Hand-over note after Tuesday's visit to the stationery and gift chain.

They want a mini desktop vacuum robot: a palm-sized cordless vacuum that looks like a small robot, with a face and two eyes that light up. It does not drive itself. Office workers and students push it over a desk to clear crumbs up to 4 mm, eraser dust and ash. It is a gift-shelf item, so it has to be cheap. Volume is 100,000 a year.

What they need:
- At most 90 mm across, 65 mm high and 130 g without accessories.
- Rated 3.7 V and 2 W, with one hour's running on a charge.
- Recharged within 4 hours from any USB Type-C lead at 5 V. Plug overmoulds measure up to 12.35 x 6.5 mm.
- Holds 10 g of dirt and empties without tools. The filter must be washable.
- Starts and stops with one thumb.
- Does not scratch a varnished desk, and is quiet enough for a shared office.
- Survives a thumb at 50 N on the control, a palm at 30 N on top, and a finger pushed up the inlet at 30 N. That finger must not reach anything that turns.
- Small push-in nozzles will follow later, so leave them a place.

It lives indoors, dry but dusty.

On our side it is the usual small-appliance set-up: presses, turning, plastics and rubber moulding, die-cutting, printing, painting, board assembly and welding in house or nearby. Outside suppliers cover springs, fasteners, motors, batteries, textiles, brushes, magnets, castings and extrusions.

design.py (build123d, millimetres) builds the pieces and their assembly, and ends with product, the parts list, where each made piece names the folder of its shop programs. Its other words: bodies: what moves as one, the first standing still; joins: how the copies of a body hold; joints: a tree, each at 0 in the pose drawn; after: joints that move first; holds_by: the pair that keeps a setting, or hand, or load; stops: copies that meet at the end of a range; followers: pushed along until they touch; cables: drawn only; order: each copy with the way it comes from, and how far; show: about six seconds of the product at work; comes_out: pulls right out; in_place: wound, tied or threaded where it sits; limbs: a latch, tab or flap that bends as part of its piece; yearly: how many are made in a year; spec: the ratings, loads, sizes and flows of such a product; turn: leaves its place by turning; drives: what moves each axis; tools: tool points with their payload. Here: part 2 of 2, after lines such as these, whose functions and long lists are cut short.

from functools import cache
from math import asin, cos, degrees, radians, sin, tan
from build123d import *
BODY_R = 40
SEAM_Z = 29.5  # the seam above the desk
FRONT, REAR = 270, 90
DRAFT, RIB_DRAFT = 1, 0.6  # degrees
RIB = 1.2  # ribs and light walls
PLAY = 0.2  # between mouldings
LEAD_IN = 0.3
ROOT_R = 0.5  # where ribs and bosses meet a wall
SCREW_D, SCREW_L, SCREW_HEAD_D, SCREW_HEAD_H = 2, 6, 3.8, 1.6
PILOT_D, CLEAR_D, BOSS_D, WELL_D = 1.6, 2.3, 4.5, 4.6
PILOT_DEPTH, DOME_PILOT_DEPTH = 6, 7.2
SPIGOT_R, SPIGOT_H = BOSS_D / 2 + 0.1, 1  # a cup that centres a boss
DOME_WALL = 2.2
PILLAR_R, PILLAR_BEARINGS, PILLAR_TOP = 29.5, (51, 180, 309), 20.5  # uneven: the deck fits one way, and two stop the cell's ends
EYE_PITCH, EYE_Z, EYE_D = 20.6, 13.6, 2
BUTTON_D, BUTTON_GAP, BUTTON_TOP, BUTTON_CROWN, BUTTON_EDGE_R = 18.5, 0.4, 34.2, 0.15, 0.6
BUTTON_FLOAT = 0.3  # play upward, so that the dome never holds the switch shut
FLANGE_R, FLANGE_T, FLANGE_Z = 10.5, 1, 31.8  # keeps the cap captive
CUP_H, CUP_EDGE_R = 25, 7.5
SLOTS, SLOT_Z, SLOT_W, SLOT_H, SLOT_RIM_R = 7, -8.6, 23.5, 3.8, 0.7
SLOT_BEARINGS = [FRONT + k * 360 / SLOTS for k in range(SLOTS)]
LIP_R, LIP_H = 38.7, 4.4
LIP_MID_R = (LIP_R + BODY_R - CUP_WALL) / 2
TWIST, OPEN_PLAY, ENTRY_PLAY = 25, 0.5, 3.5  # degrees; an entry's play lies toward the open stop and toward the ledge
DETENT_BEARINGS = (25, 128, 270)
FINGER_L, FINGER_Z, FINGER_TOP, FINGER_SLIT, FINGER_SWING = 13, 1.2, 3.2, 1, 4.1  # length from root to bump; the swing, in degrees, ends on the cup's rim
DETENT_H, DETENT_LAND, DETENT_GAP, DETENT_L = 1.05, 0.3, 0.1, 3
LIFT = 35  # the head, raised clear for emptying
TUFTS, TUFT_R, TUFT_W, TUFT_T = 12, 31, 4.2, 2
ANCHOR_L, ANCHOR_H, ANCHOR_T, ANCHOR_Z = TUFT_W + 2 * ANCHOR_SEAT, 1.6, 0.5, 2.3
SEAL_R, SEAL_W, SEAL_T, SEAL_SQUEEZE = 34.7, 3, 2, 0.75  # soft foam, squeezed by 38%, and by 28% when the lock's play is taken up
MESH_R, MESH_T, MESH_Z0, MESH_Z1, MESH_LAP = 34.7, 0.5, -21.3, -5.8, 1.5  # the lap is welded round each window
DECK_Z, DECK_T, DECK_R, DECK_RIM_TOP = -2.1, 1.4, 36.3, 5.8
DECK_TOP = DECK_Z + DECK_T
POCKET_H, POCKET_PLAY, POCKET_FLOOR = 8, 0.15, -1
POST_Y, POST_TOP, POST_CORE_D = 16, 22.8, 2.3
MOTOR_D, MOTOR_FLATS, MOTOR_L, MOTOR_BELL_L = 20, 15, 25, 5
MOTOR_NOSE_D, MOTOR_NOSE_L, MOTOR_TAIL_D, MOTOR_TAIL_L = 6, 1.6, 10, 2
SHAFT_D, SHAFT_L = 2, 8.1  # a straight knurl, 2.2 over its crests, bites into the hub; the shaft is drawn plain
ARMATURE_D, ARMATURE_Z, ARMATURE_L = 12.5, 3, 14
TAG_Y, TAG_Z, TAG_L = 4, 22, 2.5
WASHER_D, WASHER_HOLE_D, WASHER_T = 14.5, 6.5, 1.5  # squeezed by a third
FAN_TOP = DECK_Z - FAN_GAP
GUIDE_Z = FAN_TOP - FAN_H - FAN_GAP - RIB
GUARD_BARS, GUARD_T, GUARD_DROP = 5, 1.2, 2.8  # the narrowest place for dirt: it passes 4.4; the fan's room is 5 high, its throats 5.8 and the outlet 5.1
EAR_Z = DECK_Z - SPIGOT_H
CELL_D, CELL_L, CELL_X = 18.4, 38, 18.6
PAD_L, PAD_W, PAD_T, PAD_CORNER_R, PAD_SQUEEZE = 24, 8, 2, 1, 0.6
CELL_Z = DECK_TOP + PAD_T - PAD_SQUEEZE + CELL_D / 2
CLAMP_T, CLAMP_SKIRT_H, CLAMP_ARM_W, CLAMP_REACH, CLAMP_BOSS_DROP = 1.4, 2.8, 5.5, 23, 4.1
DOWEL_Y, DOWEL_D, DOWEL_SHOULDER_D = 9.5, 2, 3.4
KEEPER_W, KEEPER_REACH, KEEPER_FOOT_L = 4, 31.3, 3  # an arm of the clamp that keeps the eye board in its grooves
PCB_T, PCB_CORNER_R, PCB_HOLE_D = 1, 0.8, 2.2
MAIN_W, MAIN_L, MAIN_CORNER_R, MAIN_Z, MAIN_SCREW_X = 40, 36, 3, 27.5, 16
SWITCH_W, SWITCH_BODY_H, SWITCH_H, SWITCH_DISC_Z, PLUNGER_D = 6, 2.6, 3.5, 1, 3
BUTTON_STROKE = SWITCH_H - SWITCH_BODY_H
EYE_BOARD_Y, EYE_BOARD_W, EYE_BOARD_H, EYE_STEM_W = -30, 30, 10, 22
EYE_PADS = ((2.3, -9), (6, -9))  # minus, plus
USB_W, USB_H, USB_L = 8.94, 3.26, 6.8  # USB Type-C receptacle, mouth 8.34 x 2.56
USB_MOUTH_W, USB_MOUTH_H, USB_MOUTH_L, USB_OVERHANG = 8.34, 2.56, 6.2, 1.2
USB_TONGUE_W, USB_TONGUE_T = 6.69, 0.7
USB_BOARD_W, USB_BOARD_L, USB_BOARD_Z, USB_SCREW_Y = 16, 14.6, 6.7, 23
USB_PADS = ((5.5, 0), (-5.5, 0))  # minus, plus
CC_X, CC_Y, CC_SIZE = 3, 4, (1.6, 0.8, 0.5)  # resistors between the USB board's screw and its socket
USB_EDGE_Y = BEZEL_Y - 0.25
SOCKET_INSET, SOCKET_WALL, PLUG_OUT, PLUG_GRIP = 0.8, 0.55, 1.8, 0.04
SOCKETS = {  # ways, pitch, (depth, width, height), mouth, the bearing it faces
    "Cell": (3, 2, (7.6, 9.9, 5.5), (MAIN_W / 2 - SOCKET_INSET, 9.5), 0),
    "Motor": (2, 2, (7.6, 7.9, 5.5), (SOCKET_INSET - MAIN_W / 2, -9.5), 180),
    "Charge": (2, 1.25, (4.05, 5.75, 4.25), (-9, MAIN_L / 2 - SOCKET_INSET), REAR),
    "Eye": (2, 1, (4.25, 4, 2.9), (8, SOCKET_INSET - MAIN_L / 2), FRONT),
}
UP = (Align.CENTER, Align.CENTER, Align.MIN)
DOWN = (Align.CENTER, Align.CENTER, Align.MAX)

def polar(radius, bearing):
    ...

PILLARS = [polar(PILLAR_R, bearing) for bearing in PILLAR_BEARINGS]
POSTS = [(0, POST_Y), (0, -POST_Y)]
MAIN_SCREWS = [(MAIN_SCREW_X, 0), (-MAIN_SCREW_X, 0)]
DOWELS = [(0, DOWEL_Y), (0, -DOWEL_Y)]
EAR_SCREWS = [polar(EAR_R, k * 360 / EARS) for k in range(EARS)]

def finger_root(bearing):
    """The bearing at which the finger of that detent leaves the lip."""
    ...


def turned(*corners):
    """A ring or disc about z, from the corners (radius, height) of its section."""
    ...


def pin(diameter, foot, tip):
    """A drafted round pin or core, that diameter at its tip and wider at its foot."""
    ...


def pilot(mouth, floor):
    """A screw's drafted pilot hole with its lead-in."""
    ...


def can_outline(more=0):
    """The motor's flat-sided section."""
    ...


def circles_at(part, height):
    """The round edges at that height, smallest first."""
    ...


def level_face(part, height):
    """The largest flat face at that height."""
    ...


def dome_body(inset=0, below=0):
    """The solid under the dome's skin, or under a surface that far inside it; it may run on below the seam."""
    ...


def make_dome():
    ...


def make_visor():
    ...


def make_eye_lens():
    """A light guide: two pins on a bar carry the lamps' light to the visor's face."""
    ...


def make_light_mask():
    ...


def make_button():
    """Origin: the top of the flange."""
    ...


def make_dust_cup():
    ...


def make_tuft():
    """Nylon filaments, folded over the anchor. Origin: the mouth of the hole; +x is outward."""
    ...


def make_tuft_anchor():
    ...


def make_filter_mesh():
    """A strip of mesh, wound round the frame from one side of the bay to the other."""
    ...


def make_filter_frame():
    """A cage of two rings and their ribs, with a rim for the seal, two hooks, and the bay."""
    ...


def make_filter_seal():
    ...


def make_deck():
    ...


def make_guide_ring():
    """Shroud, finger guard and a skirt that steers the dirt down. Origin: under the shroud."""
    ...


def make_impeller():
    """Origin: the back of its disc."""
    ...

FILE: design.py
def make_motor_clamp():
    """Holds motor, cell and eye board down and carries the main board. Origin: where it bears on the motor."""
    seat, cup_floor = MAIN_Z - MOTOR_L, POST_TOP - MOTOR_L
    cup_d = WELL_D + 2 * RIB
    with BuildPart() as saddle:
        with BuildSketch():
            with Locations((MOTOR_FLATS / 2 + 0.6, 0)):
                Rectangle(CLAMP_REACH - MOTOR_FLATS / 2 - 1, RIB, align=(Align.MIN, Align.CENTER))
        extrude(amount=CELL_Z + CELL_D / 2 - 1 - MOTOR_L, taper=RIB_DRAFT)
        with Locations((CELL_X, 0, CELL_Z - MOTOR_L)):
            Cylinder(CELL_D / 2, CELL_L, rotation=(90, 0, 0), mode=Mode.SUBTRACT)
    with BuildPart() as keeper:
        foot, root = EYE_Z + EYE_BOARD_H / 2 + PLAY - MOTOR_L, POST_Y + WELL_D / 2 + ROOT_R
        with BuildSketch():
            with Locations((0, -root)):
                Rectangle(RIB, KEEPER_REACH - PLAY - root, align=(Align.CENTER, Align.MAX))
        extrude(amount=foot, taper=RIB_DRAFT)
        with BuildSketch(Plane.YZ):
            with BuildLine():
                Polyline((KEEPER_FOOT_L - KEEPER_REACH, foot), (-root, foot), (-root, cup_floor), close=True)
            make_face()
        extrude(amount=RIB, both=True, mode=Mode.SUBTRACT)
    with BuildPart() as clamp:
        with BuildSketch():
            add(can_outline(POCKET_PLAY + RIB))
            SlotCenterToCenter(2 * POST_Y, cup_d, rotation=90)
            with Locations((-MAIN_SCREW_X - CLAMP_ARM_W / 2, 0)):
                RectangleRounded(MAIN_SCREW_X + CLAMP_ARM_W / 2 + CLAMP_REACH, CLAMP_ARM_W, 1.5, align=(Align.MIN, Align.CENTER))
            RectangleRounded(KEEPER_W, KEEPER_REACH, ROOT_R, align=(Align.CENTER, Align.MAX))
            Circle(MOTOR_TAIL_D / 2 + PLAY, mode=Mode.SUBTRACT)
        extrude(amount=CLAMP_T)
        add(dome_body(DOME_WALL + 2 * PLAY).moved(Pos(0, 0, -MOTOR_L)), mode=Mode.INTERSECT)
        add(keeper.part)
        with BuildSketch(Plane.XY.offset(CLAMP_T)):  # a collar that backs the board under the switch
            Circle(MOTOR_TAIL_D / 2 + PLAY + RIB)
            Circle(MOTOR_TAIL_D / 2 + PLAY, mode=Mode.SUBTRACT)
        extrude(amount=seat - CLAMP_T)
        with BuildSketch():  # skirt, open toward the motor's tags
            add(can_outline(POCKET_PLAY + RIB))
            add(can_outline(POCKET_PLAY), mode=Mode.SUBTRACT)
            with Locations((1 - MOTOR_FLATS / 2, 0)):
                Rectangle(MOTOR_D, 2 * MOTOR_D, align=(Align.MAX, Align.CENTER), mode=Mode.SUBTRACT)
            with GridLocations(0, POST_Y + MOTOR_D / 2 - 2, 1, 2):  # ribs that carry a thumb's force on to the posts
                Rectangle(RIB, POST_Y - MOTOR_D / 2 - 3.6)
        extrude(amount=-CLAMP_SKIRT_H)
        add(saddle.part)
        with Locations(*POSTS):  # sunk seats for its screws, with a socket for each post
            add(turned((0, 0), (cup_d / 2 - 0.1, 0), (cup_d / 2 - 0.15, cup_floor - SPIGOT_H),
                       (SPIGOT_R + LEAD_IN, cup_floor - SPIGOT_H), (SPIGOT_R, cup_floor), (0, cup_floor)))
            add(pin(WELL_D, CLAMP_T, cup_floor + RIB), mode=Mode.SUBTRACT)
            Cylinder(CLEAR_D / 2, 4 * CLAMP_SKIRT_H, mode=Mode.SUBTRACT)
        with Locations(*MAIN_SCREWS):
            add(pin(BOSS_D, 0, -CLAMP_BOSS_DROP))
            add(pin(BOSS_D, CLAMP_T, seat))
            add(pilot(seat, seat - PILOT_DEPTH + 0.4), mode=Mode.SUBTRACT)
        with Locations(*DOWELS):  # pins that locate the board
            add(pin(DOWEL_SHOULDER_D, CLAMP_T, seat))
            add(pin(DOWEL_D, seat, seat + PCB_T))
        fillet([edge for root in level_face(clamp, CLAMP_T).inner_wires() for edge in root.edges() if edge.radius < WELL_D / 2 - 0.01], LEAD_IN)
    return clamp.part


def make_motor_washer():
    with BuildPart() as washer:
        Cylinder(WASHER_D / 2, WASHER_T, align=UP)
        Hole(WASHER_HOLE_D / 2)
    return washer.part


def make_cell_pad():
    with BuildPart() as pad:
        with BuildSketch():
            RectangleRounded(PAD_W, PAD_L, PAD_CORNER_R)
        extrude(amount=PAD_T)
    return pad.part


def make_main_board():
    with BuildPart() as board:
        with BuildSketch():
            RectangleRounded(MAIN_W, MAIN_L, MAIN_CORNER_R)
            with Locations(*MAIN_SCREWS, *DOWELS):
                Circle(PCB_HOLE_D / 2, mode=Mode.SUBTRACT)
        extrude(amount=PCB_T)
    return board.part


def make_eye_board():
    """Origin: between the lamps, on its back."""
    with BuildPart() as board:
        with BuildSketch() as outline:
            Rectangle(EYE_BOARD_W, EYE_BOARD_H)
            Rectangle(EYE_STEM_W, EYE_Z - DECK_TOP, align=(Align.CENTER, Align.MAX))
            fillet(outline.vertices(), PCB_CORNER_R)
        extrude(amount=PCB_T)
    return board.part


def make_usb_board():
    """Origin: its screw hole."""
    with BuildPart() as board:
        with BuildSketch():
            with Locations((0, USB_EDGE_Y - USB_SCREW_Y)):
                RectangleRounded(USB_BOARD_W, USB_BOARD_L, PCB_CORNER_R, align=(Align.CENTER, Align.MAX))
            Circle(PCB_HOLE_D / 2, mode=Mode.SUBTRACT)
        extrude(amount=PCB_T)
    return board.part


def make_motor_stator():
    """Can, end bell, bushes and tags. Origin: the middle of the front face."""
    with BuildPart() as stator:
        extrude(can_outline(), MOTOR_L - MOTOR_BELL_L)
        chamfer(stator.edges().group_by(Axis.Z)[0], 0.6)
        with BuildSketch(Plane.XY.offset(MOTOR_L - MOTOR_BELL_L)):
            add(can_outline())
        extrude(amount=MOTOR_BELL_L)
        Cylinder(MOTOR_NOSE_D / 2, MOTOR_NOSE_L, align=DOWN)
        with Locations((0, 0, MOTOR_L)):
            Cylinder(MOTOR_TAIL_D / 2, MOTOR_TAIL_L, align=UP)
        with Locations(*[(-MOTOR_FLATS / 2, side * TAG_Y, TAG_Z) for side in (1, -1)]):
            Box(2 * TAG_L, 0.3, 2)
        with Locations((0, 0, ARMATURE_Z - 0.5)):
            Cylinder(ARMATURE_D / 2 + 0.4, ARMATURE_L + 1, align=UP, mode=Mode.SUBTRACT)
        Cylinder(SHAFT_D / 2 + 0.02, 4 * MOTOR_L, mode=Mode.SUBTRACT)
    return stator.part


def make_motor_rotor():
    with BuildPart() as rotor:
        with Locations((0, 0, -SHAFT_L)):
            Cylinder(SHAFT_D / 2, SHAFT_L + MOTOR_L + MOTOR_TAIL_L, align=UP)
        chamfer(circles_at(rotor, -SHAFT_L), LEAD_IN)
        with Locations((0, 0, ARMATURE_Z)):
            Cylinder(ARMATURE_D / 2, ARMATURE_L, align=UP)
    return rotor.part


def make_cell():
    with BuildPart() as cell:
        Cylinder(CELL_D / 2, CELL_L)
        fillet(cell.edges().filter_by(GeomType.CIRCLE), 1)
    return cell.part


def make_switch_body():
    with BuildPart() as body:
        Box(SWITCH_W, SWITCH_W, SWITCH_BODY_H, align=UP)
        with GridLocations(SWITCH_W + 1, 4.5, 2, 2):
            Box(1.4, 0.7, 0.3, align=UP)
        with Locations((0, 0, SWITCH_DISC_Z)):
            Cylinder(PLUNGER_D / 2 + 0.05, SWITCH_BODY_H, align=UP, mode=Mode.SUBTRACT)
    return body.part


def make_switch_plunger():
    """A silicone pin that stands on the snap disc."""
    with BuildPart() as plunger:
        with Locations((0, 0, SWITCH_H)):
            Cylinder(PLUNGER_D / 2, SWITCH_H - SWITCH_DISC_Z, align=DOWN)
    return plunger.part


def make_usb_socket():
    """USB Type-C receptacle for power. Origin: on the board under its mouth, which faces +y."""
    with BuildPart() as socket:
        with BuildSketch(Plane.XZ):
            with Locations((0, USB_H / 2)):
                SlotOverall(USB_W, USB_H)
        extrude(amount=USB_L)
        with BuildSketch(Plane.XZ):
            with Locations((0, USB_H / 2)):
                SlotOverall(USB_MOUTH_W, USB_MOUTH_H)
                Rectangle(USB_TONGUE_W, USB_TONGUE_T, mode=Mode.SUBTRACT)
        extrude(amount=USB_MOUTH_L, mode=Mode.SUBTRACT)
        with Locations((0, -USB_L, 0)):
            Box(USB_W - USB_H, 0.8, 0.15, align=UP)
    return socket.part


def make_cc_resistor():
    with BuildPart() as resistor:
        Box(*CC_SIZE, align=UP)
    return resistor.part


def plug_nose(lead, grip=0):
    """The part of a plug that enters its socket, with its key."""
    depth, width, height = SOCKETS[lead][2]
    with BuildPart() as nose:
        with Locations((0, 0, height / 2)):
            Box(0.7 * depth, width - 2 * SOCKET_WALL + grip, height - 2 * SOCKET_WALL + grip, align=(Align.MAX, Align.CENTER, Align.CENTER))
            Box(0.5 * depth, width / 4, height / 2, align=(Align.MAX, Align.CENTER, Align.MIN))
    return nose.part


def make_socket(lead):
    """Origin: on the board under its mouth, which faces +x."""
    ways, pitch, (depth, width, height) = SOCKETS[lead][:3]
    with BuildPart() as socket:
        Box(depth, width, height, align=(Align.MAX, Align.CENTER, Align.MIN))
        with Locations((-depth, 0, 0)):
            with GridLocations(0, pitch, 1, ways):
                Box(1.6, pitch / 4, 0.25, align=UP)
        add(plug_nose(lead), mode=Mode.SUBTRACT)
    return socket.part


def make_plug(lead):
    depth, width, height = SOCKETS[lead][2]
    with BuildPart() as plug:
        add(plug_nose(lead, PLUG_GRIP))
        with Locations((0, 0, height / 2)):
            Box(PLUG_OUT, width, height - 2 * SOCKET_WALL + PLUG_GRIP, align=(Align.MIN, Align.CENTER, Align.CENTER))
    return plug.part


def make_screw():
    with BuildPart() as screw:
        r = SCREW_D / 2
        add(turned((0, -SCREW_L), (0.2, -SCREW_L), (r, 0.8 * SCREW_D - SCREW_L), (r, 0), (SCREW_HEAD_D / 2, 0), (SCREW_HEAD_D / 2, 1), (1.3, SCREW_HEAD_H), (0, SCREW_HEAD_H)))
        with Locations((0, 0, SCREW_HEAD_H)):
            Box(2, 0.5, 1, align=DOWN, mode=Mode.SUBTRACT)
            Box(0.5, 2, 1, align=DOWN, mode=Mode.SUBTRACT)
    return screw.part


def level(height, x=0, y=0):
    """A place at that height above the seam."""
    return Pos(x, y, SEAM_Z + height)


def socket_place(lead):
    (x, y), bearing = SOCKETS[lead][3:]
    return level(MAIN_Z, x, y) * Rot(0, 0, bearing) * Rot(180, 0, 0)


if __name__ == "__main__":
    screw, tuft, anchor = make_screw(), make_tuft(), make_tuft_anchor()
    tuft_places = [Rot(0, 0, FRONT + k * 360 / TUFTS) * level(-CUP_H, TUFT_R) for k in range(TUFTS)]
    assembly = Compound(children=[
        level(0) * make_dust_cup(),  # Dust cup-1
        *[place * tuft for place in tuft_places],  # Tuft
        *[place * Pos(-ANCHOR_T / 2, 0, ANCHOR_Z) * Rot(0, 90, 0) * anchor for place in tuft_places],  # Tuft anchor
        level(0) * make_filter_frame(),  # Filter frame-1
        level(0) * make_filter_mesh(),  # Filter mesh-1
        level(0) * make_deck(),  # Deck-1
        level(DECK_Z - SEAL_T) * make_filter_seal(),  # Filter seal-1
        level(POCKET_FLOOR) * make_motor_washer(),  # Motor washer-1
        level(0) * make_motor_stator(),  # Motor stator-1
        level(0) * make_motor_rotor(),  # Motor rotor-1
        level(FAN_TOP) * make_impeller(),  # Impeller-1
        level(GUIDE_Z) * make_guide_ring(),  # Guide ring-1
        level(DECK_TOP, CELL_X) * make_cell_pad(),  # Cell pad-1
        level(CELL_Z, CELL_X) * Rot(90, 0, 0) * make_cell(),  # Cell-1
        level(MOTOR_L) * make_motor_clamp(),  # Motor clamp-1
        level(MAIN_Z) * make_main_board(),  # Main board-1
        level(MAIN_Z + PCB_T) * make_switch_body(),  # Switch body-1
        level(MAIN_Z + PCB_T) * make_switch_plunger(),  # Switch plunger-1
        socket_place("Cell") * make_socket("Cell"),  # Cell socket-1
        socket_place("Motor") * make_socket("Motor"),  # Motor socket-1
        socket_place("Charge") * make_socket("Charge"),  # Charge socket-1
        socket_place("Eye") * make_socket("Eye"),  # Eye socket-1
        socket_place("Cell") * make_plug("Cell"),  # Cell plug-1
        socket_place("Motor") * make_plug("Motor"),  # Motor plug-1
        socket_place("Charge") * make_plug("Charge"),  # Charge plug-1
        socket_place("Eye") * make_plug("Eye"),  # Eye plug-1
        level(USB_BOARD_Z, 0, USB_SCREW_Y) * make_usb_board(),  # USB board-1
        level(USB_BOARD_Z + PCB_T, 0, USB_EDGE_Y + USB_OVERHANG) * make_usb_socket(),  # USB socket-1
        *[level(USB_BOARD_Z + PCB_T, x, USB_SCREW_Y + CC_Y) * make_cc_resistor() for x in (CC_X, -CC_X)],  # CC resistor
        level(EYE_Z, 0, EYE_BOARD_Y) * Rot(90, 0, 0) * make_eye_board(),  # Eye board-1
        level(EYE_Z, 0, EYE_BOARD_Y - PCB_T) * Rot(90, 0, 0) * make_light_mask(),  # Light mask-1
        level(0) * make_dome(),  # Dome-1
        level(0) * make_visor(),  # Visor-1
        level(0) * make_eye_lens(),  # Eye lens-1
        level(FLANGE_Z) * make_button(),  # Button-1
        level(USB_BOARD_Z + PCB_T, 0, USB_SCREW_Y) * screw,  # Screw-1
        *[level(POST_TOP + RIB, *spot) * screw for spot in POSTS],  # Screw
        *[level(MAIN_Z + PCB_T, *spot) * screw for spot in MAIN_SCREWS],  # Screw
        *[level(PILLAR_TOP - RIB, *spot) * Rot(180, 0, 0) * screw for spot in PILLARS],  # Screw
        *[level(EAR_Z - RIB, *spot) * Rot(180, 0, 0) * screw for spot in EAR_SCREWS],  # Screw
    ])


def at(x, y, height):
    return [x, y, SEAM_Z + height]


def wire(colour, d, *points):
    """A wire in the head, through points (x, y, height, heading)."""
    return {"d": d, "finish": f"{colour} plastic", "through": [["head", at(*point[:3]), list(point[3])] for point in points]}


def terminal(lead, way):
    """Where a wire leaves its plug: x, y, height, heading."""
    ways, pitch, (_, _, height), (x, y), bearing = SOCKETS[lead]
    ux, uy = (round(v) for v in polar(1, bearing))
    across = (way - (ways - 1) / 2) * pitch
    return x + PLUG_OUT * ux - across * uy, y + PLUG_OUT * uy + across * ux, MAIN_Z - height / 2, (ux, uy, 0)


def on_cell(x, y):
    """Where a lead enters the pack's sleeve, x from its axis."""
    return CELL_X + x, y, CELL_Z + ((CELL_D / 2) ** 2 - x ** 2) ** 0.5, DOWNWARD


def on_tag(side):
    return -MOTOR_FLATS / 2 - TAG_L + 0.7, side * TAG_Y, TAG_Z - 1, UPWARD


def on_usb_board(pad):
    return USB_PADS[pad][0], USB_SCREW_Y + USB_PADS[pad][1], USB_BOARD_Z + PCB_T, DOWNWARD


def on_eye_board(pad):
    return EYE_PADS[pad][0], EYE_BOARD_Y, EYE_Z + EYE_PADS[pad][1], (0, -1, 0)


def finger(number, bearing):
    """A finger of the cup's lip: it springs down as a stud passes over its bump."""
    root, tip = finger_root(bearing), bearing + degrees(DETENT_L / LIP_MID_R)
    xs, ys = zip(*[polar(LIP_MID_R + side, along) for side in (-0.6, 0.6) for along in (root + 1, bearing, tip)])
    return {"name": f"detent {number}", "of": "Dust cup-1", "box": [[min(xs), min(ys), FINGER_Z - PLAY], [max(xs), max(ys), LIP_H + PLAY]],
            "at": at(*polar(LIP_MID_R, root), (FINGER_Z + FINGER_TOP) / 2), "axis": [*polar(-1, root), 0], "range": [0, FINGER_SWING]}


def made(folder, material, finish, **more):
    return {"folder": folder, "material": material, "finish": finish, **more}


def connector(name, grams):
    return {"bought": name, "material": "PA6", "finish": "#efe9d8 plastic", "grams": grams}


def put(*copies, way=(0, 0, 1), travel=40, **more):
    return {"put": list(copies), "from": list(way), "travel": travel, **more}


GREY, BLACK, WHITE = "#9a9b9e plastic", "#141416 plastic", "#f3f3f5 plastic"
MOTOR = "DC motor, size 130, 3.7 V 2 W, 11500 rpm at 1.1 mN m, shaft knurled to 2.2"
SWITCH = "tactile switch 6 x 6 x 3.5, surface mount, 3.5 N, spring return; silicone plunger that clicks at 0.4 and sinks flush at 0.9"
DOWNWARD, UPWARD, AXIS = (0, 0, -1), (0, 0, 1), [0, 0, 1]
TUFT_NUMBERS = range(1, TUFTS + 1)
POWER_WIRE, SIGNAL_WIRE = 1, 0.6  # 26 AWG and 30 AWG

product = {
    "name": "Mini desktop vacuum robot",
    "yearly": 100000,
    "pieces": {
        "Dome": made("dome", "ABS", WHITE),
        "Visor": made("visor", "PC", "#060608 plastic", set=True),
        "Eye lens": made("eye_lens", "acrylic", "#3d9bff plastic"),
        "Light mask": made("light_mask", "foam", "black foam"),
        "Button": made("button", "ABS", GREY),
        "Dust cup": made("dust_cup", "ABS", GREY),
        "Tuft anchor": made("tuft_anchor", "brass C260", "brass"),
        "Filter frame": made("filter_frame", "PP", BLACK),
        "Filter mesh": made("filter_mesh", "fabric", "black fabric"),
        "Filter seal": made("filter_seal", "foam", "black foam"),
        "Deck": made("deck", "ABS", "#55575b plastic"),
        "Guide ring": made("guide_ring", "ABS", BLACK),
        "Impeller": made("impeller", "ABS", WHITE),
        "Motor clamp": made("motor_clamp", "ABS", "#55575b plastic"),
        "Motor washer": made("motor_washer", "foam", "black foam"),
        "Cell pad": made("cell_pad", "foam", "black foam"),
        "Main board": made("main_board", "FR4", "green"),
        "Eye board": made("eye_board", "FR4", "green"),
        "USB board": made("usb_board", "FR4", "green"),
        "Tuft": {"bought": "bristle tuft, nylon filament 0.15 x 17, folded", "material": "PA6", "finish": BLACK, "grams": 0.04},
        "Motor stator": {"bought": MOTOR, "material": "steel DC01", "finish": "zinc steel", "grams": 12.5},
        "Motor rotor": {"bought": MOTOR, "material": "steel C45", "finish": "steel", "grams": 5.5},
        "Cell": {"bought": "Li-ion cell pack 18350, 3.7 V 700 mAh, with protection circuit and 10k thermistor", "finish": "#2f62b8 plastic", "grams": 22},
        "Switch body": {"bought": SWITCH, "material": "PA6", "finish": BLACK, "grams": 0.2},
        "Switch plunger": {"bought": SWITCH, "material": "silicone", "finish": WHITE, "grams": 0.02},
        "USB socket": {"bought": "USB Type-C receptacle, 6 pins, 5 V 3 A", "material": "stainless steel 304", "finish": "stainless steel", "grams": 0.6},
        "CC resistor": {"bought": "chip resistor 0603, 5.1 kilohm", "finish": BLACK, "grams": 0.002},
        "Cell socket": connector("JST PH socket S3B-PH-SM4-TB, 2 A", 0.35),
        "Motor socket": connector("JST PH socket S2B-PH-SM4-TB, 2 A", 0.3),
        "Charge socket": connector("JST GH socket SM02B-GHS-TB, 1 A", 0.1),
        "Eye socket": connector("JST SH socket SM02B-SRSS-TB, 1 A", 0.05),
        "Cell plug": connector("JST PH plug PHR-3", 0.2),
        "Motor plug": connector("JST PH plug PHR-2", 0.15),
        "Charge plug": connector("JST GH plug GHR-02V-S", 0.06),
        "Eye plug": connector("JST SH plug SHR-02V-S-B", 0.03),
        "Screw": {"bought": f"TAPPING {SCREW_D}x{SCREW_L}"},
    },
    "bodies": {
        "cup": ["Dust cup-1", "Filter frame-1", "Filter mesh-1", *[f"{piece}-{k}" for piece in ("Tuft", "Tuft anchor") for k in TUFT_NUMBERS]],
        "head": ["Deck-1", "Dome-1", "Visor-1", "Eye lens-1", "Light mask-1", "Eye board-1", "Guide ring-1", "Filter seal-1", "Motor washer-1",
                 "Motor stator-1", "Motor clamp-1", "Cell-1", "Cell pad-1", "Main board-1", "Switch body-1", "USB board-1", "USB socket-1", "CC resistor-1", "CC resistor-2",
                 *[f"{lead} {half}-1" for lead in SOCKETS for half in ("socket", "plug")], *[f"Screw-{k}" for k in range(1, 12)]],
        "fan": ["Motor rotor-1", "Impeller-1"],
        # The cap only stands on the plunger, whose silicone gives the stroke past the click
        "button": ["Button-1", "Switch plunger-1"],
    },
    "joins": [
        *[[f"Tuft-{k}", "Dust cup-1", "press"] for k in TUFT_NUMBERS],  # packed in its hole, and folded over its anchor
        *[[f"Tuft anchor-{k}", "Dust cup-1", "press"] for k in TUFT_NUMBERS],
        ["Filter mesh-1", "Filter frame-1", "weld"],
        ["Filter seal-1", "Deck-1", "glue"],
        ["Filter frame-1", "Dust cup-1", "snap"],
        ["Visor-1", "Dome-1", "stake"],
        ["Eye lens-1", "Visor-1", "glue"],
        ["Light mask-1", "Eye board-1", "glue"],
        ["Cell pad-1", "Deck-1", "glue"],
        ["Cell-1", "Cell pad-1", "glue"],
        ["Impeller-1", "Motor rotor-1", "press"],
        ["Switch body-1", "Main board-1", "solder"],
        ["USB socket-1", "USB board-1", "solder"],
        *[[f"CC resistor-{k}", "USB board-1", "solder"] for k in (1, 2)],
        *[[f"{lead} socket-1", "Main board-1", "solder"] for lead in SOCKETS],
        *[[f"{lead} plug-1", f"{lead} socket-1", "press"] for lead in SOCKETS],  # held by their contacts and housing latches
    ],
    "joints": [
        # The fingers' detents keep the turn shut; the hand holds only the lift, once the lock is open
        {"name": "lock", "type": "turn-slide", "on": "cup", "moves": "head", "at": at(0, 0, 0), "axis": AXIS,
         "range": {"turn": [0, TWIST], "slide": [0, LIFT]}, "after": {"lock.turn": TWIST}, "comes_out": True, "holds_by": "hand"},
        {"name": "fan", "type": "hinge", "on": "head", "moves": "fan", "at": at(0, 0, FAN_TOP), "axis": AXIS},
        {"name": "button", "type": "slide", "on": "head", "moves": "button", "at": at(0, 0, BUTTON_TOP), "axis": list(DOWNWARD),
         "range": [-BUTTON_FLOAT, BUTTON_STROKE], "holds_by": ["Switch plunger-1", "Switch body-1"]},
    ],
    "limbs": [finger(k, bearing) for k, bearing in enumerate(DETENT_BEARINGS, 1)],
    "followers": [{"joint": f"detent {k}", "between": [f"detent {k}", "Deck-1"], "toward": -1} for k in range(1, len(DETENT_BEARINGS) + 1)],
    "stops": [
        {"joint": "button", "at": -BUTTON_FLOAT, "between": ["Button-1", "Dome-1"]},
        {"joint": "button", "at": BUTTON_STROKE, "between": ["Button-1", "Switch body-1"]},
        {"joint": "lock.turn", "at": 0, "between": ["Deck-1", "Dust cup-1"]},
    ],
    "drives": [{"joint": "fan", "by": ["Motor stator-1", "Motor rotor-1"], "rated": 0.0011, "peak": 0.006, "speed": 11500 * 6}],
    "tools": [{"on": "Dust cup-1", "at": at(0, 0, -CUP_H), "payload_kg": 0.01}],
    # Rails: 5 V, 0.3 A from the USB-C socket, whose two CC pins each have 5.1 kilohm to ground, by the charge lead to the TP4056 charger on the main board;
    # 3.7 V (3.0 to 4.2), 0.55 A running, from the protected cell by the cell lead and a resettable fuse that holds 0.75 A and trips at 1.5 A.
    # The motor alone would stall at 3 A; through cell, fuse and shunt it takes 1.7 to 2.4 A, which opens the fuse in seconds even if switch or program fail.
    # Motor: AO3400A low-side switch with shunt and flyback diode, by the motor lead; the ATtiny202's program ramps the duty up and cuts a stalled fan.
    # Eyes: BSS138 low-side switch, 8 mA, by the eye lead. Thermistor: the cell lead's yellow wire, to the charger's TEMP pin.
    # Button: on the main board
    "cables": [
        *[wire(colour, POWER_WIRE, terminal("Cell", k), (26 + 1.8 * k, 2.5, 23.8, (0, -1, 0)), (22.6 + 1.8 * k, -10, 23.2, (-0.35, -1, 0)), on_cell(2 + 1.7 * k, -16))
          for k, colour in enumerate(("yellow", "black", "red"))],
        wire("red", POWER_WIRE, terminal("Motor", 0), (-26.5, -8, 19, (0.1, 0.2, -1)), (-17.5, -2, 12, (0.75, 0.65, 0)), on_tag(1)),
        wire("black", POWER_WIRE, terminal("Motor", 1), (-26.5, -10.5, 19, (0.1, 0, -1)), (-17.5, -8, 12, (0.9, 0.4, 0)), on_tag(-1)),
        wire("black", POWER_WIRE, terminal("Charge", 0), (-7, USB_SCREW_Y + 1, 20, (0.5, 0, -0.85)), (0, USB_SCREW_Y, 15.5, (0.9, 0, -0.4)), on_usb_board(0)),
        wire("red", POWER_WIRE, terminal("Charge", 1), (-9.6, USB_SCREW_Y, 21, DOWNWARD), on_usb_board(1)),
        *[wire(colour, SIGNAL_WIRE, terminal("Eye", k), (terminal("Eye", k)[0], -23, 22, DOWNWARD), (EYE_PADS[k][0], -25, 9.6, DOWNWARD), on_eye_board(k))
          for k, colour in enumerate(("black", "blue"))],
    ],
    "order": [
        put("Dust cup-1"),
        *[{"group": f"tuft {k}", "steps": [put(f"Tuft-{k}"), put(f"Tuft anchor-{k}", way=(*polar(1, (k - 1) * 360 / TUFTS), 0), travel=6)]} for k in TUFT_NUMBERS],
        put(*[f"@tuft {k}" for k in TUFT_NUMBERS], way=DOWNWARD, travel=8),
        {"group": "filter", "steps": [put("Filter frame-1"), {"put": ["Filter mesh-1"], "in_place": "wound"}]},
        put("@filter"),
        {"group": "USB module", "steps": [put("USB board-1"), put("USB socket-1"), put("CC resistor-1", "CC resistor-2")]},
        {"group": "controller", "steps": [put("Main board-1"), put("Switch body-1", "Switch plunger-1"),
                                          put(*[f"{lead} socket-1" for lead in SOCKETS], way=DOWNWARD)]},
        {"group": "eyes", "steps": [put("Eye board-1"), put("Light mask-1", way=(0, -1, 0))]},
        {"group": "face", "steps": [put("Visor-1"), put("Eye lens-1", way=(0, 1, 0), travel=15)]},
        {"group": "shell", "steps": [put("Dome-1"), put("@face", way=(0, -1, 0), travel=20), put("Button-1", way=DOWNWARD)]},
        {"group": "head", "steps": [
            put("Deck-1"),
            put("Filter seal-1", way=DOWNWARD, travel=10),
            put("Motor washer-1", "Cell pad-1"),
            put("Motor stator-1", "Motor rotor-1"),
            put("Impeller-1", way=DOWNWARD, travel=12),
            put("Guide ring-1", way=DOWNWARD, travel=15),
            put("Screw-9", "Screw-10", "Screw-11", way=DOWNWARD, travel=15),
            put("Cell-1"),
            {"put": ["@USB module"], "path": [[0, -1.6, 0], [0, 0, 30]]},
            put("Screw-1"),
            put("@eyes"),
            put("Motor clamp-1", travel=15),
            put("Screw-2", "Screw-3", travel=15),
            put("@controller", travel=15),
            put("Screw-4", "Screw-5", travel=15),
            *[put(f"{lead} plug-1", way=terminal(lead, 0)[3], travel=7) for lead in ("Motor", "Eye", "Charge", "Cell")],
            put("@shell"),
            put("Screw-6", "Screw-7", "Screw-8", way=DOWNWARD),
        ]},
        put("@head", travel=25, turn={"at": at(0, 0, 0), "axis": AXIS, "angle": TWIST}),
    ],
    "show": [
        {"move": {"button": BUTTON_STROKE}, "seconds": 0.3},
        {"move": {"button": 0}, "light": True, "seconds": 0.3},
        {"move": {"fan": 2880}, "light": True, "seconds": 1.5, "steady": True},
        {"move": {"button": BUTTON_STROKE, "fan": 3420}, "seconds": 0.3},
        {"move": {"button": 0, "fan": 3600}, "light": False, "seconds": 0.3},
        {"move": {"lock.turn": TWIST}, "seconds": 0.7},
        {"move": {"lock.slide": LIFT}, "seconds": 1.2},
        {"move": {"lock.slide": 0}, "seconds": 0.8},
        {"move": {"lock.turn": 0}, "seconds": 0.5},
    ],
    "spec": {
        "size": [80, 80, 64],
        "grams": 120,
        "volts": 3.7, "watts": 2, "run_hours": 1,
        "loads": [{"on": "Dome-1", "newtons": 30, "way": list(DOWNWARD), "at": at(0, 15, 33)}, {"joint": "button", "newtons": 50},
                  {"on": "Guide ring-1", "newtons": 30, "way": list(UPWARD), "at": at(0, 0, GUIDE_Z - GUARD_DROP)}],  # a palm, a thumb, a finger up the inlet
        "flows": [  # one stream of about 1.3 litres a second, given as inlet to mesh and mesh to slots
            {"of": "air", "bar": 0.003, "in": at(0, 0, 1 - CUP_H), "out": at(*polar(MESH_R - 3, SLOT_BEARINGS[1]), SLOT_Z), "bore": 3},
            {"of": "air", "bar": 0.003, "in": at(*polar(MESH_R + 2, SLOT_BEARINGS[1]), SLOT_Z), "out": at(*polar(BODY_R - 1, SLOT_BEARINGS[1]), SLOT_Z), "bore": 3},
        ],
    },
}
